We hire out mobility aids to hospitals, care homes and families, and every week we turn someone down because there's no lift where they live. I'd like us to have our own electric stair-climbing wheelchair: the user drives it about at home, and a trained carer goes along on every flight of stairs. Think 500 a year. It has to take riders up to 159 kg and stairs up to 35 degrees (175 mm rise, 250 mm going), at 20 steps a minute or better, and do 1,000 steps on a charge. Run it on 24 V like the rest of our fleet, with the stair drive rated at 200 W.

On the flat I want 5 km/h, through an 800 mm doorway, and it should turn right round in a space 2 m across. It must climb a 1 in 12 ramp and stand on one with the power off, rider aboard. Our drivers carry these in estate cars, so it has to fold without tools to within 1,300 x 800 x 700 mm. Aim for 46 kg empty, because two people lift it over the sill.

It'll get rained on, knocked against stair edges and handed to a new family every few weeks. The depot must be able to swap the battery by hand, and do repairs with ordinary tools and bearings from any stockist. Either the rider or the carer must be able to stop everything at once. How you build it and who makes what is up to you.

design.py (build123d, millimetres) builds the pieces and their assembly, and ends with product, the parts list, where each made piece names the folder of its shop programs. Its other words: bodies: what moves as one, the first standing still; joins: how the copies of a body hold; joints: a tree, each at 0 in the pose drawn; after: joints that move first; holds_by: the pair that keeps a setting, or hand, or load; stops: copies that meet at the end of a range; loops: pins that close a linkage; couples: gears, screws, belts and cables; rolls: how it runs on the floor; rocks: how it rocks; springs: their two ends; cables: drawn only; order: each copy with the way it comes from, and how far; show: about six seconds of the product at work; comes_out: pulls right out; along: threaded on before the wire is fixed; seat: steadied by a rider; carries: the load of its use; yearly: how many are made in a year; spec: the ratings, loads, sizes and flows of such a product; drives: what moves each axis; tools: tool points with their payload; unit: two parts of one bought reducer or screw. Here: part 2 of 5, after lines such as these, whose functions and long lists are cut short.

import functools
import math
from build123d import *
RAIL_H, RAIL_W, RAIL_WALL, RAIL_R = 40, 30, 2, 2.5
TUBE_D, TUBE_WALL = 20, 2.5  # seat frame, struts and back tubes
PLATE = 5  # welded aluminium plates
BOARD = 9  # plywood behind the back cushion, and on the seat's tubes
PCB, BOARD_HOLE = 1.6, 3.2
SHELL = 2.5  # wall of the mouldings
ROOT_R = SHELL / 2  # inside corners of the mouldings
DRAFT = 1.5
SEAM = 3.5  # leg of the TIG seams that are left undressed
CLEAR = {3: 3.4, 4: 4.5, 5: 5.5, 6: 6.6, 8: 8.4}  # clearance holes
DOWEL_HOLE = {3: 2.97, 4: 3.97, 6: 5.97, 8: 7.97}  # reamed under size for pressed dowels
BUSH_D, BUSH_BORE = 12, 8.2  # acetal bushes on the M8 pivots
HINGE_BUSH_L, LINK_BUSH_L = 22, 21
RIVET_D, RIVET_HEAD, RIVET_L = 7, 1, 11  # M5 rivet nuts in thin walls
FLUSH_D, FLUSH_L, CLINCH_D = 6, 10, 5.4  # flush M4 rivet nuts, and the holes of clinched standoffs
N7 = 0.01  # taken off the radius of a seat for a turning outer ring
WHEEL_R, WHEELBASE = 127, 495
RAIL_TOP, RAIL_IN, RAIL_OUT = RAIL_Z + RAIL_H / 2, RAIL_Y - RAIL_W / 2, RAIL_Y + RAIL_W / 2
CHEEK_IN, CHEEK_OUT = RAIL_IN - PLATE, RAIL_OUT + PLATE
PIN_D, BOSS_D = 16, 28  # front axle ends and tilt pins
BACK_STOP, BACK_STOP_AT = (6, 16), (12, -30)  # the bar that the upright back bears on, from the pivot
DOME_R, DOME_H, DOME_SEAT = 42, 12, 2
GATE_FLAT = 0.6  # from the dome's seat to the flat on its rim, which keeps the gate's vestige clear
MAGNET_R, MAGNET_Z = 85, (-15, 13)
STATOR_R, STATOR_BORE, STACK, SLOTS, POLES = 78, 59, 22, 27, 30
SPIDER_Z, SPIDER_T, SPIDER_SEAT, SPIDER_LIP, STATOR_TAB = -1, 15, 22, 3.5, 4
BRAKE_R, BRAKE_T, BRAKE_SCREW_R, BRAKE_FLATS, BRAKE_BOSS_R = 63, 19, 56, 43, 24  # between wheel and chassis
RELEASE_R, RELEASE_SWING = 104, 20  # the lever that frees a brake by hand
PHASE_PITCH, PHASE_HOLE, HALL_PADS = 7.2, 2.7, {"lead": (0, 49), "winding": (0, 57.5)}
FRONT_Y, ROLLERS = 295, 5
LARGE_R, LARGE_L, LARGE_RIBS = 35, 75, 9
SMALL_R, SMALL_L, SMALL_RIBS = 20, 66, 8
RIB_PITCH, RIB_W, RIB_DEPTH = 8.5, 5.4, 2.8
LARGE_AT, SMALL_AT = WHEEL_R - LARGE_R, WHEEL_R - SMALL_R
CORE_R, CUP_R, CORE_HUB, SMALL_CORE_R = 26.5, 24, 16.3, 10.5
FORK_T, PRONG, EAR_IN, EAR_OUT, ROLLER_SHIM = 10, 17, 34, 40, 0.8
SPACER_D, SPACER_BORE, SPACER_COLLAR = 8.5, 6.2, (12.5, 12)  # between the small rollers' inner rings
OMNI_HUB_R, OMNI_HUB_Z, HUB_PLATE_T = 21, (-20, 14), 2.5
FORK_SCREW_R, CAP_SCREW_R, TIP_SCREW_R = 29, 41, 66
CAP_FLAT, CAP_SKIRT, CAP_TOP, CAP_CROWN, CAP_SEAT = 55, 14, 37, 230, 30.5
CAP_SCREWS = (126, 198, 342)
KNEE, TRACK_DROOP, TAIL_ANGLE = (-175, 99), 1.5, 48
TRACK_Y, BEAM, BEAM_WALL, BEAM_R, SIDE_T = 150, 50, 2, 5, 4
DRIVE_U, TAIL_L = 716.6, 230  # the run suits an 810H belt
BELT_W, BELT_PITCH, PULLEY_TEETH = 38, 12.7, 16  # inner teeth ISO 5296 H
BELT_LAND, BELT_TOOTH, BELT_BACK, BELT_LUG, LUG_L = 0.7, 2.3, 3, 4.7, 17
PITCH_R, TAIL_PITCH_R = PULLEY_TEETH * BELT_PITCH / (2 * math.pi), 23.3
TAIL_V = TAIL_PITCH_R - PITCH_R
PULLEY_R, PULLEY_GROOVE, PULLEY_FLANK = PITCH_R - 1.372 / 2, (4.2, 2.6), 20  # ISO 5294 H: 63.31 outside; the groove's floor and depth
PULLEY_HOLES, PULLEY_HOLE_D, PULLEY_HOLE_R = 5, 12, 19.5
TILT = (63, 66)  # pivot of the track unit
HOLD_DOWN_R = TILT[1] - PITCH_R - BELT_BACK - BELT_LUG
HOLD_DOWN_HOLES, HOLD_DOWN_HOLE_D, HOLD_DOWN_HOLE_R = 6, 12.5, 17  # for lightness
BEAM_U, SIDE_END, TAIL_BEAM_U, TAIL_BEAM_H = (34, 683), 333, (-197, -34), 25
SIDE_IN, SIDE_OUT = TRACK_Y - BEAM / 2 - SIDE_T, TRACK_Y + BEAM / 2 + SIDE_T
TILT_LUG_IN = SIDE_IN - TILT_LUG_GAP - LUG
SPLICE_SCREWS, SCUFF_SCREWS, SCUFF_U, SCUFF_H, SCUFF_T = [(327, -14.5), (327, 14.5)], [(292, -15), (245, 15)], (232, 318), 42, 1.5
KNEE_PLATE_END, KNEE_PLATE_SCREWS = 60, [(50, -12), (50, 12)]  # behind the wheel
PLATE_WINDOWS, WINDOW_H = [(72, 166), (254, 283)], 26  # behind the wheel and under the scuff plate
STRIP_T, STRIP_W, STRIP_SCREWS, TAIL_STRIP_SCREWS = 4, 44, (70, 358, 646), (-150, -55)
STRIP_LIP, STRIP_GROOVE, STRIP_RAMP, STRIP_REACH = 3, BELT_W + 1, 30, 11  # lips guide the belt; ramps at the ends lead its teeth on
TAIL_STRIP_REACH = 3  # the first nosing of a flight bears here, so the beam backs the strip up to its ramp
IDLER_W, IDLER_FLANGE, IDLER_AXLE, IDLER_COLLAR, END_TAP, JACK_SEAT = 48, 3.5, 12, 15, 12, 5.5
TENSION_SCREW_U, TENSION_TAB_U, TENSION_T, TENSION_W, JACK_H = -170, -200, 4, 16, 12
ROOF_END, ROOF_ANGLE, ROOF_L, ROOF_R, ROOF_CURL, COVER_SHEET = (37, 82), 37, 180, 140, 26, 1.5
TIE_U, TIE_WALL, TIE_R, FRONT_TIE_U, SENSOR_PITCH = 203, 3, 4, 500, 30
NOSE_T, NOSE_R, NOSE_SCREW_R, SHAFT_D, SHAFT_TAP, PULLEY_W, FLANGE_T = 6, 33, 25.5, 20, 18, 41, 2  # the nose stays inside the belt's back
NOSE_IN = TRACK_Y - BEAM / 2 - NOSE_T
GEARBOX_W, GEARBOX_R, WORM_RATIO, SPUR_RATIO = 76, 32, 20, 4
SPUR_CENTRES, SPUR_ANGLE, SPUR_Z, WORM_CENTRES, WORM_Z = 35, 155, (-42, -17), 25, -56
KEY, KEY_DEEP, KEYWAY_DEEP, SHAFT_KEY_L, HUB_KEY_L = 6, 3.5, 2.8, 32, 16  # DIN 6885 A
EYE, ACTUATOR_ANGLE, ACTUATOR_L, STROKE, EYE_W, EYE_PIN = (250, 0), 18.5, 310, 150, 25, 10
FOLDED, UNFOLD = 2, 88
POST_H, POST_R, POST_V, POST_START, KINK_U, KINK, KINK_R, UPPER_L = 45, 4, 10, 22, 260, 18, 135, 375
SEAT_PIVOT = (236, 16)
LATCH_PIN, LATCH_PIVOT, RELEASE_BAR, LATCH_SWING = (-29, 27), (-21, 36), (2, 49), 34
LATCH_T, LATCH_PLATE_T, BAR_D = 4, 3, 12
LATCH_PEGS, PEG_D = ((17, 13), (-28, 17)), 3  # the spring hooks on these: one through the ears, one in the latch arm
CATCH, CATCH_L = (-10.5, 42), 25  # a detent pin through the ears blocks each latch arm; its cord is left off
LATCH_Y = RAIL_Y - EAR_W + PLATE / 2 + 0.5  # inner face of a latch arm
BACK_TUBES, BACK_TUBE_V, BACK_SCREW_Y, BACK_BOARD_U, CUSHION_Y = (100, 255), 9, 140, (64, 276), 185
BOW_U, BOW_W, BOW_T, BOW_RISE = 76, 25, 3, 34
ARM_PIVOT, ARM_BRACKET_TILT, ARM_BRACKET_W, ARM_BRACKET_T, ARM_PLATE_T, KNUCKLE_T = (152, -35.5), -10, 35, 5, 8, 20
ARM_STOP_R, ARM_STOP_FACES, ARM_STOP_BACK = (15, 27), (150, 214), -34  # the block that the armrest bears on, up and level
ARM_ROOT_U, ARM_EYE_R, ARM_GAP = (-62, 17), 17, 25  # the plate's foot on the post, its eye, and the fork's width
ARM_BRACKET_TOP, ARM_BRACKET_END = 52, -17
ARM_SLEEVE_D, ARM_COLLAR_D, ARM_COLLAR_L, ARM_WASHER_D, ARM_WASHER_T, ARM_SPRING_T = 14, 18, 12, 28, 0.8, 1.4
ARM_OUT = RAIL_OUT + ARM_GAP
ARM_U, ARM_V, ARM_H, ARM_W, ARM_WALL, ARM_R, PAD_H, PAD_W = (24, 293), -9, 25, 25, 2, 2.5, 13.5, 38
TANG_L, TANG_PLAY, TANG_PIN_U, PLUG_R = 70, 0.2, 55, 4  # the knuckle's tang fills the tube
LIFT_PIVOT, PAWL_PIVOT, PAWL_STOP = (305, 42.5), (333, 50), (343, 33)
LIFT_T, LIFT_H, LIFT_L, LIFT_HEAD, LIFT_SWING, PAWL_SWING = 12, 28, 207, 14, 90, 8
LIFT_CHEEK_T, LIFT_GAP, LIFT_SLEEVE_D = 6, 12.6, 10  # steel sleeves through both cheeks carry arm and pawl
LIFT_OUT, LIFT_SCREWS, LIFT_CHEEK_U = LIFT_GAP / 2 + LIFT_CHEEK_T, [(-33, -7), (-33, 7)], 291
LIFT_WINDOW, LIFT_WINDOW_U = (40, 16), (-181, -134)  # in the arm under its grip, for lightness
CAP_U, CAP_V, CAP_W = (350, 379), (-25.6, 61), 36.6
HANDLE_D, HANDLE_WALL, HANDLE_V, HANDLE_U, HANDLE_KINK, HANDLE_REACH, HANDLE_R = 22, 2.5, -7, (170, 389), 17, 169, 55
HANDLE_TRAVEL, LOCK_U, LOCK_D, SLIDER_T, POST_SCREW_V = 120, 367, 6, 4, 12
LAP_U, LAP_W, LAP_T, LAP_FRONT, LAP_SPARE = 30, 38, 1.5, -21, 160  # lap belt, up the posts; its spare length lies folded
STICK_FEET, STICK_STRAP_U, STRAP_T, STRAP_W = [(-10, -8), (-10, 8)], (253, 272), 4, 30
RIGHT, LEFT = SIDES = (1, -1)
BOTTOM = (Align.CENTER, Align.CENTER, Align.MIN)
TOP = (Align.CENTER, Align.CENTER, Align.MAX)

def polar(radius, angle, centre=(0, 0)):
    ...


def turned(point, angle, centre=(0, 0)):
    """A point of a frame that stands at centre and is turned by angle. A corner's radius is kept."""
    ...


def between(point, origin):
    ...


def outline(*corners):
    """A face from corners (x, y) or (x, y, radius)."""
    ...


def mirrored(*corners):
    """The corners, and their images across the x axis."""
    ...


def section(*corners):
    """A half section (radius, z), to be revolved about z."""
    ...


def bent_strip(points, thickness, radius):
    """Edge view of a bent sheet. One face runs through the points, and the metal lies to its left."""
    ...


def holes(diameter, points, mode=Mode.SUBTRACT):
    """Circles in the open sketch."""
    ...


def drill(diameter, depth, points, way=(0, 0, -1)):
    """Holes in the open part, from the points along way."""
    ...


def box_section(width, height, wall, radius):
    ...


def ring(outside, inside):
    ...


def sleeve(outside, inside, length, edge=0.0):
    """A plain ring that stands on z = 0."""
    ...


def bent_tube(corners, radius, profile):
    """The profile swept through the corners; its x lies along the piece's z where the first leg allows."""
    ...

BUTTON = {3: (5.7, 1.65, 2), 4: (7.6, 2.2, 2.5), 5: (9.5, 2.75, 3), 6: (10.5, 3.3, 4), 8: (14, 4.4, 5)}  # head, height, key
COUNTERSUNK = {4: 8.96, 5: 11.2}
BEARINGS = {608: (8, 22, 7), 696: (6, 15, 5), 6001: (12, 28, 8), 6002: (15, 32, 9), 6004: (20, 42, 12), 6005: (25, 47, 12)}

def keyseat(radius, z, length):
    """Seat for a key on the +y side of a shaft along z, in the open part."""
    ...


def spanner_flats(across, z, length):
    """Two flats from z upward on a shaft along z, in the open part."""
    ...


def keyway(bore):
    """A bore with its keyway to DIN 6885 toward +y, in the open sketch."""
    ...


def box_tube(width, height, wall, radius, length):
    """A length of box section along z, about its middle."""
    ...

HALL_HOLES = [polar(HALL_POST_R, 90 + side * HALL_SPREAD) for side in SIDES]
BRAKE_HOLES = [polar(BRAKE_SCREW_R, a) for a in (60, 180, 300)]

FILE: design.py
def make_stator_core():
    with BuildPart() as core:
        with BuildSketch():
            Circle(STATOR_R)
            Circle(STATOR_BORE, mode=Mode.SUBTRACT)
            holes(STATOR_TAB - 0.1, [(0, -STATOR_BORE)], Mode.ADD)
            with PolarLocations(0, SLOTS):
                add(outline(*mirrored((63, 3.8), (75.5, 5.2), (76.5, 1), (STATOR_R + 1, 1))), mode=Mode.SUBTRACT)
        extrude(amount=STACK / 2, both=True)
    return core.part


def make_stator_winding():
    """A coil round each tooth, joined by the ring of phase leads."""
    with BuildPart() as coil:
        with BuildSketch(Plane.YZ.offset(64)):
            RectangleRounded(13.4, STACK + 9, 5)
            Rectangle(7.5, STACK, mode=Mode.SUBTRACT)
        extrude(amount=10.5)
    with BuildPart() as winding:
        with PolarLocations(0, SLOTS, start_angle=180 / SLOTS):
            add(coil.part)
        extrude(Pos(0, 0, -STACK / 2 - 3.5) * ring(131, 122), 3)
    return winding.part


def make_magnet_ring():
    with BuildPart() as rotor:
        with BuildSketch(Plane.XY.offset(MAGNET_Z[0])):
            Circle(MAGNET_R)
            Circle(STATOR_R + 0.6, mode=Mode.SUBTRACT)
            with PolarLocations(STATOR_R + 1.5, POLES):
                Rectangle(4, 1.5, mode=Mode.SUBTRACT)
        extrude(amount=MAGNET_Z[1] - MAGNET_Z[0])
    return rotor.part


RELEASE_Z, RELEASE_T, RELEASE_PEG = 3, 3, 4


def make_hub_brake():
    """Coil, springs, armature and counter plate; the disc runs in the gap, and the release ring in the groove."""
    groove = RELEASE_Z - 0.1, RELEASE_Z + RELEASE_T + 0.1
    with BuildPart() as brake:
        revolve(section((26, 0), (BRAKE_R, 0), (BRAKE_R, groove[0]), (BRAKE_R - 3, groove[0]), (BRAKE_R - 3, groove[1]), (BRAKE_R, groove[1]), (BRAKE_R, BRAKE_T), (33, BRAKE_T), (33, 15.1), (50.5, 15.1), (50.5, 11.9), (33, 11.9), (33, 10), (26, 10)), Axis.Z)
        with Locations((BRAKE_R, 0, groove[1])):  # carries the peg that ends the lever's swing
            Box(20, 10, 3, align=BOTTOM)
        with Locations((BRAKE_R + 6, 0, groove[0])):
            Cylinder(RELEASE_PEG / 2, RELEASE_T + 1, align=BOTTOM)
        with Locations(*[(*p, BRAKE_T) for p in BRAKE_HOLES]):
            CounterBoreHole(CLEAR[5] / 2, 5, 4)
    return brake.part


def make_brake_lever():
    """Turned down, its ball ramps lift the armature and stay in their detents: the wheel runs free."""
    with BuildPart() as lever:
        with BuildSketch(Plane.XY.offset(RELEASE_Z)):
            Circle(BRAKE_R + 1)
            add(outline(*mirrored((RELEASE_R + 8, 8, 7), (BRAKE_R + 16, 8, 3), (*polar(BRAKE_R + 15, RELEASE_SWING / 2 + 7), 3), polar(40, RELEASE_SWING / 2 + 7))))
            Circle(BRAKE_R - 2.9, mode=Mode.SUBTRACT)
            with BuildLine(mode=Mode.PRIVATE) as arc:
                CenterArc((0, 0), BRAKE_R + 6, -RELEASE_SWING / 2, RELEASE_SWING)
            SlotArc(arc.edge(), RELEASE_PEG + 0.1, mode=Mode.SUBTRACT)
        extrude(amount=RELEASE_T)
        with Locations((RELEASE_R, 0, RELEASE_Z)):
            Cylinder(7, 30, align=TOP)
    return lever.part


def make_hub_brake_disc():
    with BuildPart() as disc:
        extrude(Pos(0, 0, 12) * Face(Wire.make_circle(50)), 3)
        extrude(Pos(0, 0, 10.5) * Face(Wire.make_circle(31)), 6)
        with BuildSketch():
            Circle(BRAKE_BOSS_R + 0.4)
            Rectangle(BRAKE_FLATS + 0.5, 60, mode=Mode.INTERSECT)
        extrude(amount=BRAKE_T, mode=Mode.SUBTRACT)
    return disc.part


HALL_ARC, HALL_R = 36, (44, 80.5)


def make_hall_board():
    with BuildPart() as board:
        with BuildSketch():
            add(ring(2 * HALL_R[1], 2 * HALL_R[0]))
            add(outline((0, 0), polar(120, 90 - HALL_ARC), polar(120, 90 + HALL_ARC)), mode=Mode.INTERSECT)
            holes(BOARD_HOLE, HALL_HOLES)
            holes(PHASE_HOLE, [(HALL_PADS[row][0] + k * PHASE_PITCH, HALL_PADS[row][1]) for row in ("lead", "winding") for k in (-1, 0, 1)])
        extrude(amount=PCB)
    return board.part


def dome_body(inset):
    r, top, rim = DOME_R - 0.1 - inset, DOME_SEAT + DOME_H - inset, DOME_SEAT + 0.5 - 0.6 * inset
    with BuildPart(mode=Mode.PRIVATE) as body:
        with BuildSketch(Plane.XZ):
            with BuildLine():
                Polyline((0, top), (0, 0), (r, 0), (r, rim))
                TangentArc((0, top), (r, rim), tangent=(1, 0))
            make_face()
        revolve(axis=Axis.Z)
    return body.part


def make_wheel_dome():
    """Bonded all round, it seals the hub."""
    with BuildPart() as dome:
        add(dome_body(0))
        add(dome_body(SHELL), mode=Mode.SUBTRACT)
        split(bisect_by=Plane.YZ.offset(DOME_R - GATE_FLAT), keep=Keep.BOTTOM)
    return dome.part


# ======== Omni wheels: five large and five small rollers in one ring, nested end in end
HALF_STEP = 180 / ROLLERS


def tread(axis_at, length, ribs, core):
    """A ribbed barrel whose crown lies on the wheel's circle. core: the bore as (radius, z) from end to end."""
    def crown(z, depth=0.0):
        return math.sqrt(WHEEL_R ** 2 - z ** 2) - axis_at - depth, z

    points = []
    for k in range(ribs):
        z = (k - (ribs - 1) / 2) * RIB_PITCH
        points += [crown(z - RIB_W / 2 - 0.5, RIB_DEPTH), (*crown(z - RIB_W / 2), 1.3)] if k else [(*crown(-length / 2), 1.3)]
        points += [(*crown(z + RIB_W / 2), 1.3), crown(z + RIB_W / 2 + 0.5, RIB_DEPTH)] if k < ribs - 1 else [(*crown(length / 2), 1.3)]
    with BuildPart() as part:
        revolve(section(*points, *core), Axis.Z)
    return part.part


def core_skin(radius, length):
    return [(radius - length / 180, length / 2), (radius, 0), (radius - length / 180, -length / 2)]


def make_large_tread():
    return tread(LARGE_AT, LARGE_L, LARGE_RIBS, core_skin(CORE_R, LARGE_L))


def make_small_tread():
    return tread(SMALL_AT, SMALL_L, SMALL_RIBS, core_skin(SMALL_CORE_R, SMALL_L))


LARGE_SEAT, LARGE_FLOOR = BEARINGS[608][1] / 2 - 0.04, CORE_HUB - BEARINGS[608][2]
SMALL_SEAT, SMALL_FLOOR = BEARINGS[696][1] / 2 - 0.04, SMALL_L / 2 - BEARINGS[696][2]


def make_large_core(stock=0.0):
    """stock: what the mould leaves in the bearings' seats, to be bored out."""
    seat = LARGE_SEAT - stock
    with BuildPart() as core:
        revolve(section(*mirrored((CORE_R, 0), core_skin(CORE_R, LARGE_L)[0], (CUP_R, LARGE_L / 2), (CUP_R - 0.6, 1.6, 1), (13.8, 1.6, 1), (13.5, CORE_HUB), (seat + 0.3, CORE_HUB), (seat, CORE_HUB - 0.3), (seat - stock / 4, LARGE_FLOOR), (10, LARGE_FLOOR), (9.8, 0))), Axis.Z)
    return core.part


def make_small_core(stock=0.0):
    seat = SMALL_SEAT - stock
    with BuildPart() as core:
        revolve(section(*mirrored((SMALL_CORE_R, 0), core_skin(SMALL_CORE_R, SMALL_L)[0], (seat + 0.3, SMALL_L / 2), (seat, SMALL_L / 2 - 0.3), (seat - stock / 4, SMALL_FLOOR), (6.8, SMALL_FLOOR), (6.5, 0))), Axis.Z)
    return core.part


def make_roller_axle():
    """Its collar spaces the bearings' inner rings."""
    with BuildPart() as axle:
        revolve(section(*mirrored((0, PRONG + 6), (2.5, PRONG + 6), (2.97, PRONG + 5.5), (2.97, PRONG - 0.1), (3.7, PRONG - 0.1), (4, PRONG - 0.4), (4, LARGE_FLOOR), (5.5, LARGE_FLOOR))), Axis.Z)
    return axle.part


def make_roller_spacer():
    """Takes the pin's pressing force from inner ring to inner ring, past the balls. Its collar centres it in the core."""
    collar, long = SPACER_COLLAR
    with BuildPart() as spacer:
        revolve(section(*mirrored((SPACER_BORE / 2, SMALL_FLOOR), (SPACER_D / 2, SMALL_FLOOR), (SPACER_D / 2, long / 2 + 2), (collar / 2, long / 2))), Axis.Z)
    return spacer.part


def in_cup(along_spoke, along_axis, radius=0):
    """A point by the next large roller's spoke and axis, in the fork's frame."""
    return turned((along_spoke, -along_axis, radius), HALF_STEP)


def make_roller_fork():
    """Holds a small roller between its ears, and reaches into the cups of two large ones."""
    with BuildPart() as fork:
        with BuildSketch():
            add(outline(*mirrored((OMNI_HUB_R, 6.5), (66, 6.5), (73, 4.6), in_cup(69.6, 38.7, 1), in_cup(69.8, 34, 2), in_cup(84, PRONG), in_cup(99, PRONG), (97, EAR_OUT), (110, EAR_OUT), (113, 37), (113, EAR_IN), (90, EAR_IN), (86, 12))))
            holes(CLEAR[5], [(FORK_SCREW_R, 0)])
            holes(4, [(CAP_SCREW_R, 0), (TIP_SCREW_R, 0)])
        extrude(amount=FORK_T / 2, both=True)
        drill(DOWEL_HOLE[6], 2 * EAR_OUT, [(SMALL_AT, -EAR_OUT, 0)], (0, 1, 0))
        for side in SIDES:
            x, y, _ = in_cup(LARGE_AT, PRONG)
            drill(6, 12, [(x, side * y, 0)], (*polar(1, side * (HALF_STEP - 90)), 0))
    return fork.part


FORK_ANGLES = [90 + HALF_STEP + k * 2 * HALF_STEP for k in range(ROLLERS)]


def make_omni_hub():
    (low, high), seat, width = OMNI_HUB_Z, BEARINGS[6002][1] / 2 - N7, BEARINGS[6002][2]
    with BuildPart() as hub:
        revolve(section((seat + 0.5, low), (OMNI_HUB_R, low), (OMNI_HUB_R, -13), (36, -13), (36, -FORK_T / 2), (OMNI_HUB_R, -FORK_T / 2), (OMNI_HUB_R, high - 0.5), (OMNI_HUB_R - 0.5, high), (seat + 0.5, high), (seat, high - 0.5),
                        (seat, high - width), (14, high - width), (14, low + width), (seat, low + width), (seat, low + 0.5)), Axis.Z)
        drill(5, 8, [(*polar(FORK_SCREW_R, a), -FORK_T / 2) for a in FORK_ANGLES])
    return hub.part


def make_hub_plate():
    arms = [turned(p, a) for a in FORK_ANGLES for p in (polar(38, -HALF_STEP) + (8,), (TIP_SCREW_R + 5.5, -5.5, 4), (TIP_SCREW_R + 5.5, 5.5, 4))]
    with BuildPart() as plate:
        with BuildSketch():
            add(outline(*arms))
            holes(2 * OMNI_HUB_R + 0.4, [(0, 0)])
            holes(CLEAR[5], [polar(FORK_SCREW_R, a) for a in FORK_ANGLES])
            holes(CLEAR[4], [polar(r, a) for a in FORK_ANGLES for r in (CAP_SCREW_R, TIP_SCREW_R)])
        extrude(amount=HUB_PLATE_T)
    return plate.part


STUB_SHOULDER, STUB_END = CHEEK_OUT - FRONT_Y, CHEEK_IN - 15 - FRONT_Y
STUB_FLATS, STUB_FLATS_L = 21, 12  # for a spanner
STUB_RELIEF_D, STUB_RELIEF = 9.4, (OMNI_HUB_Z[1] + 0.2, OMNI_HUB_Z[1] + 3.2)  # thread relief under the nut


def stub_axle_body():
    (low, high), r = OMNI_HUB_Z, PIN_D / 2
    with BuildPart() as axle:
        revolve(section((0, high + 16), (4.8, high + 16), (6, high + 14.8), (6, high + 0.2), (7.2, high + 0.2), (7.5, high - 0.3), (7.5, low), (10, low), (10, STUB_SHOULDER + 12), (12, STUB_SHOULDER + 6), (12, STUB_SHOULDER),
                        (r, STUB_SHOULDER), (r, STUB_END + 1.2), (r - 1.2, STUB_END), (0, STUB_END)), Axis.Z)
    return axle.part


def make_stub_axle():
    with BuildPart() as axle:
        add(stub_axle_body())
        extrude(Pos(0, 0, STUB_RELIEF[0]) * ring(13, STUB_RELIEF_D), STUB_RELIEF[1] - STUB_RELIEF[0], mode=Mode.SUBTRACT)
        spanner_flats(STUB_FLATS, STUB_SHOULDER, STUB_FLATS_L)
    return axle.part


def cap_body(inset):
    with BuildPart(mode=Mode.PRIVATE) as body:
        extrude(Pos(0, 0, CAP_SKIRT) * outline(*[(*polar((CAP_FLAT - inset) / math.cos(math.radians(HALF_STEP)), a), 9 - inset) for a in FORK_ANGLES]), CAP_TOP, taper=DRAFT)
        with Locations(Location((0, 0, CAP_TOP - CAP_CROWN), (90, 0, 0))):
            Sphere(CAP_CROWN - inset, rotation=(0, 180, 0), mode=Mode.INTERSECT)
    return body.part


def cap_room():
    with BuildPart(mode=Mode.PRIVATE) as room:
        add(cap_body(SHELL))
        fillet(room.faces().filter_by(GeomType.SPHERE).edges(), ROOT_R)
    return room.part


CAP_HOLES = [polar(CAP_SCREW_R, a) for a in CAP_SCREWS]


def make_omni_cap():
    foot = FORK_T / 2 + HUB_PLATE_T
    with BuildPart() as cap:
        add(cap_body(0))
        add(cap_room(), mode=Mode.SUBTRACT)
        with Locations(*CAP_HOLES):
            add(revolve(section((0, foot), (4, foot), (4.3, CAP_SEAT - 3.5), (6, CAP_SEAT - 2), (6, CAP_SEAT + 1.4), (0, CAP_SEAT + 1.4)), Axis.Z, mode=Mode.PRIVATE))
            add(revolve(section((0, foot), (2.5, foot), (2.2, CAP_SEAT), (4.4, CAP_SEAT), (4.6, CAP_TOP), (0, CAP_TOP)), Axis.Z, mode=Mode.PRIVATE), mode=Mode.SUBTRACT)
    return cap.part

# ======== Track unit
def on_tail(*point):
    return turned(point, -TAIL_ANGLE)


TAIL_AT = on_tail(-TAIL_L, TAIL_V)
COVER_SCREWS_AT = [on_tail(-188, 8), (18, 58)]
NOSE_HOLES = [polar(NOSE_SCREW_R, a) for a in (45, 135, 225, 315)]


def make_track_beam():
    half = BEAM / 2
    with BuildPart() as beam:
        extrude(Plane.YZ.offset(BEAM_U[0]) * box_section(BEAM, BEAM, BEAM_WALL, BEAM_R), BEAM_U[1] - BEAM_U[0])
        drill(FLUSH_D, BEAM, [(u, half, 0) for u in STRIP_SCREWS], (0, -1, 0))
        drill(4, BEAM, [(*p, half) for p in SPLICE_SCREWS])  # these screws only locate the plate; the weld carries the load
        drill(CLEAR[4], BEAM, [(*p, half) for p in SCUFF_SCREWS + KNEE_PLATE_SCREWS])
    return beam.part


def make_tail_beam():
    with BuildPart() as beam:
        extrude(Plane.YZ.offset(TAIL_BEAM_U[0]) * box_section(TAIL_BEAM_H, BEAM, BEAM_WALL, RAIL_R), TAIL_BEAM_U[1] - TAIL_BEAM_U[0])
        drill(FLUSH_D, 4, [(u, -TAIL_BEAM_H / 2, 0) for u in TAIL_STRIP_SCREWS], (0, 1, 0))
        drill(CLEAR[6], BEAM, [(TENSION_SCREW_U, TAIL_V + (BEAM - TAIL_BEAM_H) / 2, BEAM / 2)])  # clears the tips of the tension brackets' screws
    return beam.part


def make_track_plate():
    """Joins beam and tail, and carries both idlers and the tilt pin. The tail's axle slides in the open slot."""
    half, slot, tip = BEAM / 2, IDLER_AXLE / 2 + 0.15, -TAIL_L - 16
    with BuildPart() as plate:
        with BuildSketch():
            add(outline((SIDE_END, -half + 5, 2), (SIDE_END, half - 5, 2), (SCUFF_U[1], half - 5), (SCUFF_U[1], half), (150, half, 30), (TILT[0] + 12, TILT[1] + 19, 16), (TILT[0] - 14, TILT[1] + 19, 16), (30, 66, 8), on_tail(-195, 19, 20), on_tail(tip, 8, 7),
                        on_tail(tip, TAIL_V + slot), on_tail(14 - TAIL_L, TAIL_V + slot, slot), on_tail(14 - TAIL_L, TAIL_V - slot, slot), on_tail(tip, TAIL_V - slot), on_tail(tip, -half, 7),
                        (-half * math.tan(math.radians(TAIL_ANGLE / 2)), -half, half), (SCUFF_U[1], -half), (SCUFF_U[1], -half + 5)))
            add(outline(on_tail(-165, 7, 3), on_tail(-40, 7, 6), on_tail(-40, 46, 6)), mode=Mode.SUBTRACT)  # under the tail's cover
            for start, end in PLATE_WINDOWS:
                with Locations(((start + end) / 2, 0)):
                    SlotOverall(end - start, WINDOW_H, mode=Mode.SUBTRACT)
            holes(20, [TILT])
            holes(CLEAR[6], [(0, 0)])
            holes(6, [on_tail(TENSION_SCREW_U, TAIL_V)])
            holes(5, COVER_SCREWS_AT)
            holes(CLEAR[4], SPLICE_SCREWS)
            holes(4, SCUFF_SCREWS + KNEE_PLATE_SCREWS)
        extrude(amount=SIDE_T / 2, both=True)
    return plate.part


def make_scuff_plate():
    with BuildPart() as plate:
        with BuildSketch():
            with Locations((sum(SCUFF_U) / 2, 0)):
                RectangleRounded(SCUFF_U[1] - SCUFF_U[0], SCUFF_H, 3)
            holes(CLEAR[4], SCUFF_SCREWS)
        extrude(amount=SCUFF_T / 2, both=True)
    return plate.part


def make_knee_plate():
    """A second scuff plate; its rear end is mitred on the knee and notched for the knee's screw."""
    half = SCUFF_H / 2
    mitre = half * math.tan(math.radians(TAIL_ANGLE / 2))
    with BuildPart() as plate:
        with BuildSketch():
            add(outline((-mitre, -half, 1), (KNEE_PLATE_END, -half, 3), (KNEE_PLATE_END, half, 3), (mitre, half, 1)))
            holes(BUTTON[6][0] + 1.5, [(0, 0)])
            holes(CLEAR[4], KNEE_PLATE_SCREWS)
        extrude(amount=SCUFF_T / 2, both=True)
    return plate.part


def make_nose_plate():
    with BuildPart() as plate:
        with BuildSketch():
            add(outline(*mirrored((-120, 18, 5), (-50, 18, 20), (-22, NOSE_R, 20), (NOSE_R, NOSE_R, NOSE_R - 2))))
            holes(36, [(0, 0)])
        extrude(amount=-NOSE_T)
        with Locations(*NOSE_HOLES):
            CounterSinkHole(CLEAR[5] / 2, COUNTERSUNK[5] / 2, counter_sink_angle=90)
    return plate.part


def make_actuator_tie():
    return box_tube(BEAM, BEAM, TIE_WALL, TIE_R, 2 * SIDE_IN)


def make_front_tie():
    with BuildPart() as tie:
        extrude(box_section(RAIL_W, RAIL_H, RAIL_WALL, RAIL_R), TRACK_Y - BEAM / 2, both=True)
        drill(FLUSH_D, 4, [(-RAIL_W / 2, 0, side * SENSOR_PITCH / 2) for side in SIDES], (1, 0, 0))
    return tie.part


STRIP_SECTION = [(side * y, z) for side in SIDES for y, z in [(STRIP_W / 2, 0), (STRIP_W / 2, STRIP_T + STRIP_LIP), (STRIP_GROOVE / 2, STRIP_T + STRIP_LIP), (STRIP_GROOVE / 2, STRIP_T)][::side]]


def slide_strip(ends, screws):
    """A length of guide channel, sawn aslant at both ends."""
    high = STRIP_T + STRIP_LIP
    ramp = high / math.tan(math.radians(STRIP_RAMP))
    with BuildPart() as strip:
        extrude(Plane.YZ.offset(ends[0]) * outline(*STRIP_SECTION), ends[1] - ends[0])
        extrude(Plane.XZ * outline((ends[0], 0), (ends[1], 0), (ends[1] - ramp, high), (ends[0] + ramp, high)), STRIP_W, both=True, mode=Mode.INTERSECT)
        with Locations(*[(u, 0, STRIP_T) for u in screws]):
            CounterSinkHole(CLEAR[4] / 2, COUNTERSUNK[4] / 2, counter_sink_angle=90)
    return strip.part


def make_slide_strip():
    return slide_strip((BEAM_U[0] - STRIP_REACH, BEAM_U[1] + STRIP_REACH), STRIP_SCREWS)


def make_tail_strip():
    return slide_strip((TAIL_BEAM_U[0] - TAIL_STRIP_REACH, TAIL_BEAM_U[1] + STRIP_REACH), TAIL_STRIP_SCREWS)


def idler(pitch_r):
    """Flanged; it runs on the tips of the belt's teeth."""
    r, half, seat = pitch_r - BELT_LAND - BELT_TOOTH, IDLER_W / 2, BEARINGS[6001][1] / 2 - 0.04
    floor = half - BEARINGS[6001][2]
    with BuildPart() as part:
        revolve(section(*mirrored((r, half - IDLER_FLANGE), (r + 3, half - IDLER_FLANGE), (r + 3, half), (seat + 0.5, half), (seat, half - 0.5), (seat, floor), (12, floor))), Axis.Z)
    return part.part


def make_knee_idler():
    return idler(PITCH_R)


def make_tail_idler():
    return idler(TAIL_PITCH_R)


def idler_axle_section(half):
    floor, r = IDLER_W / 2 - BEARINGS[6001][2], IDLER_AXLE / 2
    return section(*mirrored((0, half), (r - 0.5, half), (r, half - 0.5), (r, floor), (IDLER_COLLAR / 2, floor)))


def make_knee_axle():
    with BuildPart() as axle:
        revolve(idler_axle_section(BEAM / 2), Axis.Z)
        for side in SIDES:
            drill(6, END_TAP, [(0, 0, side * BEAM / 2)], (0, 0, -side))
    return axle.part


JACK_W = BEAM / 2 + SIDE_T + JACK_H


def make_tail_axle():
    with BuildPart() as axle:
        revolve(idler_axle_section(JACK_W + 5), Axis.Z)
        drill(JACK_SEAT, 3, [(IDLER_AXLE / 2, 0, side * JACK_W) for side in SIDES], (-1, 0, 0))  # seats for the jack screws
    return axle.part


def make_tension_bracket():
    tab = TENSION_TAB_U - TENSION_SCREW_U
    with BuildPart() as bracket:
        extrude(Plane.XZ * bent_strip([(tab, JACK_H + 6), (tab, 0), (13, 0)], TENSION_T, TENSION_T), TENSION_W / 2, both=True)
        drill(CLEAR[6], TENSION_T, [(0, 0, TENSION_T)])
        drill(5, TENSION_T, [(tab, 0, JACK_H)], (1, 0, 0))
    return bracket.part


def make_hold_down_roller():
    with BuildPart() as roller:
        add(sleeve(2 * HOLD_DOWN_R, PIN_D + 0.3, IDLER_W, 1))
        with PolarLocations(HOLD_DOWN_HOLE_R, HOLD_DOWN_HOLES, start_angle=90):
            Hole(HOLD_DOWN_HOLE_D / 2)
    return roller.part


TILT_PIN_L, TILT_HEAD, TILT_FLATS = CHEEK_OUT - TILT_LUG_IN + 1.5, 5, 21
TILT_BORE, TILT_BORE_L = 10, 70  # drilled from the head, for lightness; it ends just inside the track's outer bush


def make_tilt_pin():
    """Lies in the hinge cheeks and the tilt lug, with the track between them. Its nut seats on the shoulder and leaves the fork free."""
    r = PIN_D / 2 - 0.02
    with BuildPart() as pin:
        revolve(section((0, TILT_HEAD - TILT_BORE_L - 0.3 * TILT_BORE), (TILT_BORE / 2, TILT_HEAD - TILT_BORE_L), (TILT_BORE / 2, TILT_HEAD), (11.5, TILT_HEAD), (12, TILT_HEAD - 0.5), (12, 0), (r, 0), (r, 0.8 - TILT_PIN_L), (r - 0.5, -TILT_PIN_L), (6, -TILT_PIN_L), (6, -TILT_PIN_L - 17), (4.8, -TILT_PIN_L - 18.2), (0, -TILT_PIN_L - 18.2)), Axis.Z)
        spanner_flats(TILT_FLATS, 0, TILT_HEAD)
    return pin.part


def make_tilt_bush():
    with BuildPart() as bush:
        revolve(section((PIN_D / 2 + 0.02, 2), (13, 2), (13, 0), (10, 0), (10, -SIDE_T), (PIN_D / 2 + 0.02, -SIDE_T)), Axis.Z)
    return bush.part


def make_tilt_spacer():
    return sleeve(24, PIN_D + 0.3, CHEEK_IN - SIDE_OUT - 3, 0.5)


def under_roof(point):
    return turned(between(point, ROOF_END), ROOF_ANGLE) + tuple(point[2:])


ROOF_CENTRE = (-ROOF_L, -ROOF_R)


def make_tail_roof():
    """A strip with a rolled nose, welded between two cheeks."""
    inner = ROOF_R - COVER_SHEET
    with BuildPart() as roof:
        with BuildSketch():
            with BuildLine():
                Polyline((-ROOF_L, 0), (0, 0), (0, -COVER_SHEET), (-ROOF_L, -COVER_SHEET))
                for r in (ROOF_R, inner):
                    CenterArc(ROOF_CENTRE, r, 90, ROOF_CURL)
                Line(polar(ROOF_R, 90 + ROOF_CURL, ROOF_CENTRE), polar(inner, 90 + ROOF_CURL, ROOF_CENTRE))
            make_face()
        extrude(amount=SIDE_OUT - TRACK_Y, both=True)
    return roof.part


def make_tail_cheek():
    crest = -ROOF_L - ROOF_R * math.tan(math.radians(ROOF_CURL / 2))
    with BuildPart() as cheek:
        with BuildSketch():
            add(outline((0, 0), (crest, 0, ROOF_R), polar(ROOF_R, 90 + ROOF_CURL, ROOF_CENTRE), under_roof(on_tail(-232, 2, 3)), under_roof(on_tail(-16, 2, 2)), under_roof((ROOF_END[0], 36, 4))))
            holes(CLEAR[5], [under_roof(p) for p in COVER_SCREWS_AT])
        extrude(amount=COVER_SHEET / 2, both=True)
    return cheek.part


def belt_runs():
    """The pitch line, anticlockwise, as (length, start point, heading in degrees, curvature)."""
    wheels = [((0, 0), PITCH_R), ((DRIVE_U, 0), PITCH_R), (TILT, PITCH_R - TILT[1]), (TAIL_AT, TAIL_PITCH_R)]
    lines = []
    for (a, ra), (b, rb) in zip(wheels, wheels[1:] + wheels[:1]):
        span = math.dist(a, b)
        heading = math.degrees(math.atan2(b[1] - a[1], b[0] - a[0]) - math.asin((rb - ra) / span))
        lines.append((math.sqrt(span ** 2 - (rb - ra) ** 2), polar(ra, heading - 90, a), heading, 0))
    runs = []
    for line, after, (centre, r) in zip(lines, lines[1:] + lines[:1], wheels[1:] + wheels[:1]):
        wrap = (math.copysign(1, r) * (after[2] - line[2])) % 360
        runs += [line, (math.radians(wrap) * abs(r), polar(r, line[2] - 90, centre), line[2], 1 / r)]
    return runs


BELT_LENGTH = sum(run[0] for run in belt_runs())
BELT_LUGS = round(BELT_LENGTH / (2 * BELT_PITCH))


def on_belt(along, height):
    """The point that lies along the pitch line from the foot of the drive pulley, and height outside it."""
    along = (along + DRIVE_U) % BELT_LENGTH
    for length, start, heading, curvature in belt_runs():
        if along <= length:
            break
        along -= length
    if not curvature:
        return polar(height, heading - 90, polar(along, heading, start))
    return polar(1 / curvature + height, heading - 90 + math.degrees(along * curvature), polar(1 / curvature, heading + 90, start))


def make_track_belt():
    pitch, root, tip = BELT_LENGTH / BELT_LUGS / 2, -BELT_LAND, -BELT_LAND - BELT_TOOTH
    inside = [on_belt(k * pitch + s, h) for k in range(2 * BELT_LUGS) for s, h in ((-3.05, root + 0.15), (-2.2, tip + 0.1), (2.2, tip + 0.1), (3.05, root + 0.15))]
    edges = []
    for k in range(BELT_LUGS):
        a, b, c, d = (on_belt(2 * k * pitch + s, BELT_BACK + h) for s, h in ((-LUG_L / 2, 0), (0, BELT_LUG - 0.2), (LUG_L / 2, 0), (2 * pitch - LUG_L / 2, 0)))
        edges += [Edge.make_three_point_arc(a, b, c), Edge.make_line(c, d)]
    with BuildPart() as belt:
        extrude(Pos(0, 0, -BELT_W / 2) * Face(Wire(edges), [Wire.make_polygon(inside)]), BELT_W, dir=(0, 0, 1))
    return belt.part


def make_drive_pulley():
    floor, deep = PULLEY_GROOVE
    with BuildPart() as pulley:
        with BuildSketch():
            Circle(PULLEY_R)
            with PolarLocations(PULLEY_R, PULLEY_TEETH):
                add(outline(*mirrored((-deep, floor / 2), (0, floor / 2 + deep * math.tan(math.radians(PULLEY_FLANK))))), mode=Mode.SUBTRACT)
            with PolarLocations(PULLEY_HOLE_R, PULLEY_HOLES, start_angle=270):
                Circle(PULLEY_HOLE_D / 2, mode=Mode.SUBTRACT)
            keyway(SHAFT_D)
        extrude(amount=PULLEY_W)
    return pulley.part


def make_pulley_flange():
    return sleeve(2 * NOSE_R, SHAFT_D + 0.3, FLANGE_T)


def make_pulley_end_plate():
    return sleeve(2 * NOSE_R, CLEAR[8], FLANGE_T)


SHAFT_END = TRACK_Y + PULLEY_W / 2
PULLEY_FLOAT = 0.4  # takes up the welded frame's width, so that the end screws don't load the bearings
SHAFT_KEYS = (TRACK_Y, NOSE_IN - GEARBOX_W / 2, -TRACK_Y)


def make_shaft_spacer():
    return sleeve(26, SHAFT_D + 0.2, TRACK_Y - PULLEY_W / 2 - FLANGE_T - NOSE_IN - PULLEY_FLOAT, 0.3)


def make_drive_shaft():
    r, step = SHAFT_D / 2 - 0.015, SHAFT_END - PULLEY_W - FLANGE_T
    with BuildPart() as shaft:
        revolve(section(*mirrored((0, SHAFT_END), (r - 0.8, SHAFT_END), (r, SHAFT_END - 0.8), (r, step), (SHAFT_D / 2, step - 0.5))), Axis.Z)
        for side in SIDES:
            drill(8, SHAFT_TAP, [(0, 0, side * SHAFT_END)], (0, 0, -side))
        for z in SHAFT_KEYS:
            keyseat(SHAFT_D / 2, z, SHAFT_KEY_L)
    return shaft.part


def make_bearing_housing():
    _, outside, width = BEARINGS[6004]
    with BuildPart() as housing:
        revolve(section((outside / 2 + 0.5, 0), (GEARBOX_R, 0), (GEARBOX_R, -width - 3), (17, -width - 3), (17, -width), (outside / 2, -width), (outside / 2, -0.5)), Axis.Z)
        drill(5, width + 3, [(*p, 0) for p in NOSE_HOLES])
    return housing.part


LAY_SHAFT = polar(SPUR_CENTRES, SPUR_ANGLE)
WORM_AXIS = Plane((LAY_SHAFT[0], LAY_SHAFT[1] + WORM_CENTRES, WORM_Z), x_dir=(0, 1, 0), z_dir=(-1, 0, 0))  # from above the worm wheel toward the motor


def make_gearbox_case():
    with BuildPart() as case:
        with BuildSketch():
            Circle(GEARBOX_R)
            holes(46, [LAY_SHAFT], Mode.ADD)
        extrude(amount=-GEARBOX_W)
        extrude(WORM_AXIS.offset(-26) * Face(Wire.make_circle(14)), 64)
        extrude(WORM_AXIS.offset(38) * Face(Wire.make_circle(36)), 6)
        drill(30.4, GEARBOX_W, [(0, 0, 0)])
        drill(59, SPUR_Z[1] - SPUR_Z[0] + 0.4, [(0, 0, SPUR_Z[1] + 0.2)])
        drill(12.4, GEARBOX_W - 11.6, [(*LAY_SHAFT, -5.8)])
        drill(40, 15, [(*LAY_SHAFT, WORM_Z + 7.5)])
        with Locations(WORM_AXIS.offset(-20.2)):
            Cylinder(8.5, 65, align=BOTTOM, mode=Mode.SUBTRACT)
        drill(5, 13, [(*p, 0) for p in NOSE_HOLES])
    return case.part


def make_output_gear():
    with BuildPart() as gear:
        with BuildSketch():
            Circle(15)
            keyway(SHAFT_D)
        extrude(amount=-GEARBOX_W)
        extrude(Pos(0, 0, SPUR_Z[0]) * ring(57.4, 28), SPUR_Z[1] - SPUR_Z[0])
    return gear.part


def make_worm_wheel():
    """On one shaft with the pinion that drives the output gear."""
    with BuildPart() as wheel:
        extrude(Pos(0, 0, -6) * Face(Wire.make_circle(6)), 12 - GEARBOX_W)
        with Locations((0, 0, WORM_Z)):
            Cylinder(16.6, 14)
    return wheel.part


def make_climbing_motor_stator():
    """The motor's case with its winding and Hall sensors, along the worm's axis."""
    with BuildPart() as stator:
        revolve(section((5.2, 44), (36, 44), (36, 126, 3), (5.2, 126), (5.2, 116), (19, 116), (19, 54), (5.2, 54)), Axis.Z)
    return stator.part


def make_climbing_motor_rotor():
    """Magnets, worm and brake disc on one shaft."""
    with BuildPart() as rotor:
        revolve(section((0, -20), (8.2, -20), (8.2, 43.8), (5, 43.8), (5, 58), (18.5, 58), (18.5, 112), (5, 112), (5, 129), (20, 129), (20, 132), (0, 132)), Axis.Z)
    return rotor.part


def make_climbing_motor_brake():
    with BuildPart() as brake:
        revolve(section((5.2, 126), (28, 126), (28, 150, 2), (0, 150), (0, 132.2), (21, 132.2), (21, 128.8), (5.2, 128.8)), Axis.Z)
    return brake.part


def make_actuator_case():
    """Eye, gear case and guide tube; the motor lies beside them, on the left."""
    with BuildPart() as case:
        extrude(outline(*mirrored((-14, 14, 13), (22, 14), (30, 22, 4), (70, 22))), EYE_W / 2, both=True)
        with BuildSketch(Plane.YZ.offset(68)):
            with Locations((0, -22)):
                SlotCenterToCenter(44, 42, rotation=90)
        with BuildSketch(Plane.YZ.offset(146)):
            with Locations((0, -22)):
                SlotCenterToCenter(44, 56, rotation=90)
        loft()
        extrude(Plane.YZ.offset(146) * Face(Wire.make_circle(19)), ACTUATOR_L - 146 - 26)
        drill(EYE_W + 0.3, ACTUATOR_L, [(100, 0, 0)], (1, 0, 0))
        drill(EYE_PIN + 0.2, EYE_W, [(0, 0, EYE_W / 2)])
    return case.part


def make_actuator_motor():
    with BuildPart() as motor:
        extrude(Plane((146, 0, -45), z_dir=(1, 0, 0)) * Face(Wire.make_circle(21)), 80)
        fillet(motor.edges().sort_by(Axis.X)[-1], 3)
    return motor.part


def make_actuator_rod():
    with BuildPart() as rod:
        extrude(Plane.YZ.offset(102) * Face(Wire.make_circle(EYE_W / 2)), ACTUATOR_L + 12 - 102)
        chamfer(rod.edges().sort_by(Axis.X)[-1], 3)
        drill(EYE_PIN + 0.2, EYE_W, [(ACTUATOR_L, 0, EYE_W / 2)])
    return rod.part


EYE_PIN_L = EYE_W + 1 + 2 * NOSE_T


def make_clevis_pin():
    with BuildPart() as pin:
        revolve(section((0, 3), (8, 3), (8, 0), (5, 0), (5, -EYE_PIN_L - 0.2), (4, -EYE_PIN_L - 0.2), (4, -EYE_PIN_L - 1.25), (5, -EYE_PIN_L - 1.25), (5, -EYE_PIN_L - 4), (0, -EYE_PIN_L - 4)), Axis.Z)
    return pin.part


def make_pin_clip():
    with BuildPart() as clip:
        with BuildSketch():
            add(ring(16.3, 8))
            add(outline(*mirrored((0, 3.4), (9, 4.2))), mode=Mode.SUBTRACT)
        extrude(amount=1)
    return clip.part


def make_step_sensor():
    with BuildPart() as sensor:
        Box(SENSOR_PITCH + 10, 20, 3, align=BOTTOM)
        Box(18, 30, 16, align=BOTTOM)
        drill(CLEAR[4], 3, [(side * SENSOR_PITCH / 2, 0, 3) for side in SIDES])
    return sensor.part


# ======== Back frame
STOP_SCREWS_U = (HANDLE_U[0] - SLIDER_T - 2, HANDLE_U[0] + HANDLE_TRAVEL + 2)
CAP_SCREW_U = 357
POST_LEAD_AT, POST_LEAD_HOLE = (90, POST_V), 12  # the panel's lead leaves the left post here


def on_upper(*point):
    return turned(point, KINK, (KINK_U, POST_V))


POST_PATH = [(POST_START, POST_V), (KINK_U, POST_V), on_upper(UPPER_L, 0)]


def back_post(side):
    with BuildPart() as post:
        add(bent_tube(POST_PATH, KINK_R, box_section(RAIL_W, POST_H, RAIL_WALL, POST_R)))
        drill(BUSH_D, RAIL_W, [(*SEAT_PIVOT, RAIL_W / 2)])
        drill(LOCK_D + 0.3, RAIL_W, [(*on_upper(LOCK_U, HANDLE_V), RAIL_W / 2)])
        drill(4, 4, [(*on_upper(u, POST_SCREW_V), -side * RAIL_W / 2) for u in STOP_SCREWS_U], (0, 0, side))
        drill(RIVET_D, 4, [(*on_upper(LAP_U, 0), -side * RAIL_W / 2)], (0, 0, side))
        if side == LEFT:
            drill(POST_LEAD_HOLE, 4, [(*POST_LEAD_AT, RAIL_W / 2)])
        drill(4, 4, [on_upper(CAP_SCREW_U, -POST_H / 2)], polar(1, KINK + 90))
    return post.part


def make_right_post():
    return back_post(RIGHT)


def make_left_post():
    return back_post(LEFT)


def make_post_sleeve():
    """Welded through the post, so that the seat's bolt doesn't crush it."""
    return sleeve(BUSH_D - 0.1, BUSH_BORE, RAIL_W)


def make_hinge_ear():
    """Its tang is welded in the post, and its heel meets the back stop. The latch pin swings in the curved slot."""
    heel = BACK_STOP[0] / 2 - BACK_STOP_AT[0]
    low, high = POST_V - POST_H / 2 + RAIL_WALL + 0.1, POST_V + POST_H / 2 - RAIL_WALL - 0.1
    swing = between(LATCH_PIN, LATCH_PIVOT)
    with BuildPart() as ear:
        with BuildSketch():
            add(outline((70, low, 3), (70, high, 3), (POST_START - 3, high), (12, 17, 5), (-6, 20, 4), (-2.5, 50, 7), (-38, 45, 16), (-48, 22, 30), (-44, heel, 10), (-14, heel, 6), (-6, -19, 10), (POST_START - 3, -19, 6), (POST_START - 3, low)))
            add(outline((-39, 16, 2.5), (-23, 14, 2.5), (-28, -2, 3), (-37, 1, 5)), mode=Mode.SUBTRACT)
            with BuildLine(mode=Mode.PRIVATE) as arc:
                CenterArc(LATCH_PIVOT, math.hypot(*swing), math.degrees(math.atan2(swing[1], swing[0])) + 1, -LATCH_SWING - 2)
            SlotArc(arc.edge(), 8.3, mode=Mode.SUBTRACT)
            holes(BUSH_D, [(0, 0)])
            holes(DOWEL_HOLE[4], [LATCH_PIVOT])
            holes(DOWEL_HOLE[PEG_D], LATCH_PEGS[:1])
            holes(LOCK_D + 0.3, [CATCH])
        extrude(amount=PLATE / 2, both=True)
    return ear.part


def make_latch_arm():
    with BuildPart() as arm:
        with BuildSketch():
            SlotCenterPoint(((LATCH_PIN[0] + LATCH_PIVOT[0]) / 2, (LATCH_PIN[1] + LATCH_PIVOT[1]) / 2), LATCH_PIN, 15)
            SlotCenterPoint(((RELEASE_BAR[0] + LATCH_PIVOT[0]) / 2, (RELEASE_BAR[1] + LATCH_PIVOT[1]) / 2), RELEASE_BAR, 13)
            SlotCenterPoint(((LATCH_PEGS[1][0] + LATCH_PIN[0]) / 2, (LATCH_PEGS[1][1] + LATCH_PIN[1]) / 2), LATCH_PIN, 9)
            holes(DOWEL_HOLE[8], [LATCH_PIN])
            holes(DOWEL_HOLE[PEG_D], LATCH_PEGS[1:])
            holes(LOCK_D + 1, [CATCH])  # wide enough for the pin wherever the latch comes to rest
            holes(4.1, [LATCH_PIVOT])
            holes(CLEAR[6], [RELEASE_BAR])
        extrude(amount=LATCH_T / 2, both=True)
    return arm.part


def make_release_bar():
    with BuildPart() as bar:
        Cylinder(BAR_D / 2, 2 * LATCH_Y)
        for side in SIDES:
            drill(6, 12, [(0, 0, side * LATCH_Y)], (0, 0, -side))
    return bar.part


LATCH_SPRING = dict(wire=1.1, outer=7, fitted_length=math.dist(*LATCH_PEGS) - PEG_D)  # the pair asks 24 N at the bar to start, and 42 N to free the back
PAWL_SPRING = dict(wire=0.5, outer=5, fitted_length=10)


def coil_spring(wire, outer, fitted_length):
    return sleeve(outer, outer - 2 * wire, fitted_length)


def make_latch_spring():  # hooked on the two pegs; its hooks are left off
    return coil_spring(**LATCH_SPRING)


def make_pawl_spring():
    return coil_spring(**PAWL_SPRING)


def make_hinge_bush():
    return sleeve(BUSH_D + 0.04, 8.04, HINGE_BUSH_L, 0.3)


def make_link_bush():
    return sleeve(BUSH_D + 0.04, BUSH_BORE, LINK_BUSH_L, 0.3)


def make_back_tube():
    with BuildPart() as tube:
        extrude(ring(TUBE_D, TUBE_D - 2 * TUBE_WALL), RAIL_IN, both=True)
        drill(5, TUBE_D, [(0, TUBE_D / 2, side * BACK_SCREW_Y) for side in SIDES], (0, -1, 0))
    return tube.part


def make_back_bow():
    end, knee = RAIL_OUT - 6, RAIL_IN - 2
    crest = knee - BOW_RISE / math.tan(math.radians(30))
    with BuildPart() as bow:
        extrude(Plane.ZY * bent_strip([(-end, 0), (-knee, 0), (-crest, BOW_RISE), (crest, BOW_RISE), (knee, 0), (end, 0)], BOW_T, 6), BOW_W / 2, both=True)
    return bow.part


BACK_BOARD_V = BACK_TUBE_V + TUBE_D / 2


def make_back_board():
    with BuildPart() as board:
        with BuildSketch():
            with Locations((sum(BACK_BOARD_U) / 2, 0)):
                RectangleRounded(BACK_BOARD_U[1] - BACK_BOARD_U[0], 2 * CUSHION_Y - 24, 12)
            holes(CLEAR[5], [(u, side * BACK_SCREW_Y) for u in BACK_TUBES for side in SIDES])
        extrude(amount=BOARD)
    return board.part


def make_back_cushion():
    """Skinned foam; it rolls back under the board and curls forward at the head."""
    with BuildPart() as cushion:
        extrude(outline((-12, 21, 14), (58, 44, 14), (75, 26, 30), (270, 26, 60), (396, -39, 14), (390, -75, 14), (244, -51, 300), (100, -24, 300), (-6, -12, 14)), CUSHION_Y, both=True)
        fillet([edge for face in cushion.faces().filter_by(Plane.XY) for edge in face.edges()], 12)
        with BuildSketch():
            add(outline((BACK_BOARD_U[0] - 1, BACK_BOARD_V), (BACK_BOARD_U[1] + 1, BACK_BOARD_V), (BACK_BOARD_U[1] + 1, 60), (BACK_BOARD_U[0] - 1, 60)))
            with Locations(*[(u, BACK_TUBE_V + 10) for u in BACK_TUBES]):
                SlotCenterToCenter(20, TUBE_D + 1, rotation=90)
        extrude(amount=CUSHION_Y, both=True, mode=Mode.SUBTRACT)
    return cushion.part


# ======== Armrests
ARM_ROOT_V = -ARM_PIVOT[1] - POST_H / 2
ARM_SPRING_W = ARM_OUT - 2 * ARM_WASHER_T - KNUCKLE_T - ARM_SPRING_T


def make_right_arm_plate():
    """Stands on the post's front, flush with its side. The stop is one with it; the knuckle's shoulders lie flat on its two ends."""
    (inner, outer), (up, level), (rear, front) = ARM_STOP_R, ARM_STOP_FACES, ARM_ROOT_U
    heel = (ARM_STOP_BACK, -4, 6)
    with BuildPart() as plate:
        with BuildSketch():
            add(outline((front, ARM_ROOT_V), (rear, ARM_ROOT_V), (rear, ARM_ROOT_V - 4, 3), (ARM_STOP_BACK + 8, -ARM_EYE_R, 10), (front, -ARM_EYE_R, ARM_EYE_R - 1)))
            holes(ARM_COLLAR_D + 0.1, [(0, 0)])
        extrude(amount=-ARM_PLATE_T)
        with BuildSketch():
            add(outline((0, 0), polar(ARM_ROOT_V / math.sin(math.radians(up)), up), (ARM_STOP_BACK, ARM_ROOT_V), heel, polar(outer, level)))
            Circle(inner, mode=Mode.SUBTRACT)
        extrude(amount=ARM_GAP)
    return plate.part


def make_left_arm_plate():
    return mirror(make_right_arm_plate(), Plane.YZ)


def make_bracket_seam():
    """The weld round the top of an armrest's bracket."""
    side, foot = ARM_BRACKET_W / 2, ARM_BRACKET_TOP - 14
    with BuildPart() as seam:
        extrude(outline((side + SEAM, foot), (side + SEAM, ARM_BRACKET_TOP + SEAM, SEAM + 1), (-side - SEAM, ARM_BRACKET_TOP + SEAM, SEAM + 1), (-side - SEAM, foot)), SEAM)
        fillet(seam.edges().group_by(Axis.Z)[-1].sort_by(Axis.Y)[1:], SEAM - 0.5)
        with Locations((0, ARM_BRACKET_TOP)):
            Box(ARM_BRACKET_W, ARM_BRACKET_TOP, SEAM, align=(Align.CENTER, Align.MAX, Align.MIN), mode=Mode.SUBTRACT)
    return seam.part

def make_arm_bracket():
    with BuildPart() as bracket:
        extrude(Plane.YZ * bent_strip([(ARM_BRACKET_END, ARM_GAP), (18, ARM_GAP), (34, 0), (ARM_BRACKET_TOP, 0)], ARM_BRACKET_T, ARM_BRACKET_T), ARM_BRACKET_W / 2, both=True)
        fillet(bracket.edges().filter_by(Axis.Z).group_by(Axis.Y)[0], 3)
        drill(ARM_SLEEVE_D + 0.1, ARM_BRACKET_T, [(0, 0, ARM_GAP + ARM_BRACKET_T)])
    return bracket.part


def make_arm_knuckle():
    """Its two shoulders meet the stop with the armrest up, and level. The tang is bonded and pinned in the tube: no weld softens either."""
    up, level = (face + KINK + FOLDED + turn for face, turn in zip(ARM_STOP_FACES, (0, UNFOLD)))
    half, eye, mouth = ARM_H / 2 - ARM_WALL - TANG_PLAY / 2, ARM_STOP_R[0] - 0.6, ARM_U[0]
    top, low = ARM_V + half, ARM_V - half
    with BuildPart() as knuckle:
        with BuildSketch():
            add(outline((mouth + TANG_L, low, 2), (mouth + TANG_L, top, 2), (mouth - 3.5, top, 3), (mouth - 3.5, eye + 0.1, 3), (-11, eye + 0.1, 8), polar(eye + 4, up), (0, 0), polar(ARM_STOP_R[1], level), (mouth - 1, low)))
            Circle(eye)
            holes(ARM_SLEEVE_D + 0.1, [(0, 0)])
        extrude(amount=KNUCKLE_T / 2, both=True)
        drill(DOWEL_HOLE[4], 2 * half, [(TANG_PIN_U, top, 0)], (0, -1, 0))
    return knuckle.part


def make_arm_sleeve():
    """The knuckle turns on it. It slides in plate and bracket, so the nut draws its collar on to the spring, whatever the fork's width."""
    collar, r, bore, end = ARM_COLLAR_D / 2, ARM_SLEEVE_D / 2, BUSH_BORE / 2, ARM_OUT + ARM_BRACKET_T - 1 - ARM_SPRING_W
    with BuildPart() as part:
        revolve(section((bore, -ARM_COLLAR_L), (collar - 0.3, -ARM_COLLAR_L), (collar, 0.3 - ARM_COLLAR_L), (collar, -0.3), (collar - 0.3, 0), (r, 0), (r, end - 0.4), (r - 0.4, end), (bore, end)), Axis.Z)
    return part.part


def make_arm_spring():
    """A disc spring, 1.8 high when free: its 700 N give the friction that holds the armrest up."""
    bore, rim = ARM_SLEEVE_D / 2 + 0.1, ARM_WASHER_D / 2
    with BuildPart() as spring:
        revolve(section((bore, 0), (rim, ARM_SPRING_T - 1), (rim, ARM_SPRING_T), (bore, 1)), Axis.Z)
    return spring.part


def make_arm_tube():
    with BuildPart() as tube:
        extrude(Plane.YZ.offset(ARM_U[0]) * box_section(ARM_H, ARM_W, ARM_WALL, ARM_R), ARM_U[1] - ARM_U[0])
        drill(FLUSH_D, 4, [(u, -ARM_H / 2, 0) for u in STICK_STRAP_U], (0, 1, 0))
        drill(4, ARM_H, [(TANG_PIN_U, -ARM_H / 2, 0)], (0, 1, 0))
    return tube.part


def make_tube_plug(width, height, wall):
    with BuildPart() as plug:
        with BuildSketch():
            RectangleRounded(width, height, PLUG_R)
        extrude(amount=4)
        fillet(plug.edges().group_by(Axis.Z)[-1], 3)
        with BuildSketch():
            RectangleRounded(width - 2 * wall + 0.2, height - 2 * wall + 0.2, 2.1)  # presses into the tube
        extrude(amount=-10)
    return plug.part


def make_round_plug():
    with BuildPart() as plug:
        revolve(section((0, 2), (TUBE_D / 2, 2, 1.5), (TUBE_D / 2, 0), (TUBE_D / 2 - TUBE_WALL + 0.04, 0), (TUBE_D / 2 - TUBE_WALL + 0.04, -5), (0, -5)), Axis.Z)
    return plug.part


def make_arm_pad():
    with BuildPart() as pad:
        with BuildSketch():
            with Locations((sum(ARM_U) / 2 + 2, 0)):
                RectangleRounded(ARM_U[1] - ARM_U[0] + 4, PAD_W, 11)
        extrude(amount=PAD_H, taper=3)
        fillet(pad.edges().group_by(Axis.Z)[-1], 7)
    return pad.part


# ======== Lifting grips and handle
NOSE_ANGLE, NOTCH_W, NOTCH_DEPTH, HORN_R = -49, 6, 2.5, 17.5


def make_lift_seam():
    """The weld along a cheek's foot; it fills out the post's rounded corner."""
    half = (CAP_U[0] - LIFT_CHEEK_U) / 2 - 0.5
    with BuildPart() as seam:
        with BuildSketch(Plane.YZ):
            add(outline((POST_H / 2 + SEAM, LIFT_OUT), (POST_H / 2, RAIL_W / 2 + 1.2, 4), (POST_H / 2 - POST_R, RAIL_W / 2 - 0.3), (POST_H / 2 - POST_R, LIFT_OUT)))
            RectangleRounded(POST_H, RAIL_W, POST_R, mode=Mode.SUBTRACT)
        extrude(amount=half, both=True)
    return seam.part


def make_lift_cheek():
    with BuildPart() as cheek:
        with BuildSketch():
            add(outline((LIFT_CHEEK_U, POST_H / 2), (CAP_U[0] - 0.5, POST_H / 2), (CAP_U[0] - 0.5, 59), (LIFT_CHEEK_U, 60, 5)))
            holes(LIFT_SLEEVE_D, [LIFT_PIVOT, PAWL_PIVOT])
            holes(CLEAR[6], [PAWL_STOP])
        extrude(amount=LIFT_CHEEK_T / 2, both=True)
    return cheek.part


def lifting_blade():
    return outline(*mirrored((0, LIFT_H / 2), (-LIFT_L, LIFT_H / 2, 3)))


def make_lifting_arm():
    """Notched for the pawl, folded and out. Swung out, its horn bears on the pawl's nose."""
    with BuildPart() as arm:
        with BuildSketch():
            add(lifting_blade())
            Circle(LIFT_HEAD)
            add(outline(*[turned(p, NOSE_ANGLE + LIFT_SWING) for p in ((0, NOTCH_W / 2), (HORN_R - 0.3, NOTCH_W / 2), (16, 7.5), (8, 11))]))
            with PolarLocations(LIFT_HEAD, 2, NOSE_ANGLE, 2 * LIFT_SWING):
                Rectangle(2 * NOTCH_DEPTH, NOTCH_W, mode=Mode.SUBTRACT)
            holes(LIFT_SLEEVE_D + 0.1, [(0, 0)])
            holes(4, LIFT_SCREWS)
            with Locations(*[(u, 0) for u in LIFT_WINDOW_U]):
                SlotOverall(*LIFT_WINDOW, mode=Mode.SUBTRACT)
        extrude(amount=LIFT_T / 2, both=True)
    return arm.part


def grip_pocket():
    return extrude(lifting_blade(), LIFT_T / 2, both=True, mode=Mode.PRIVATE)
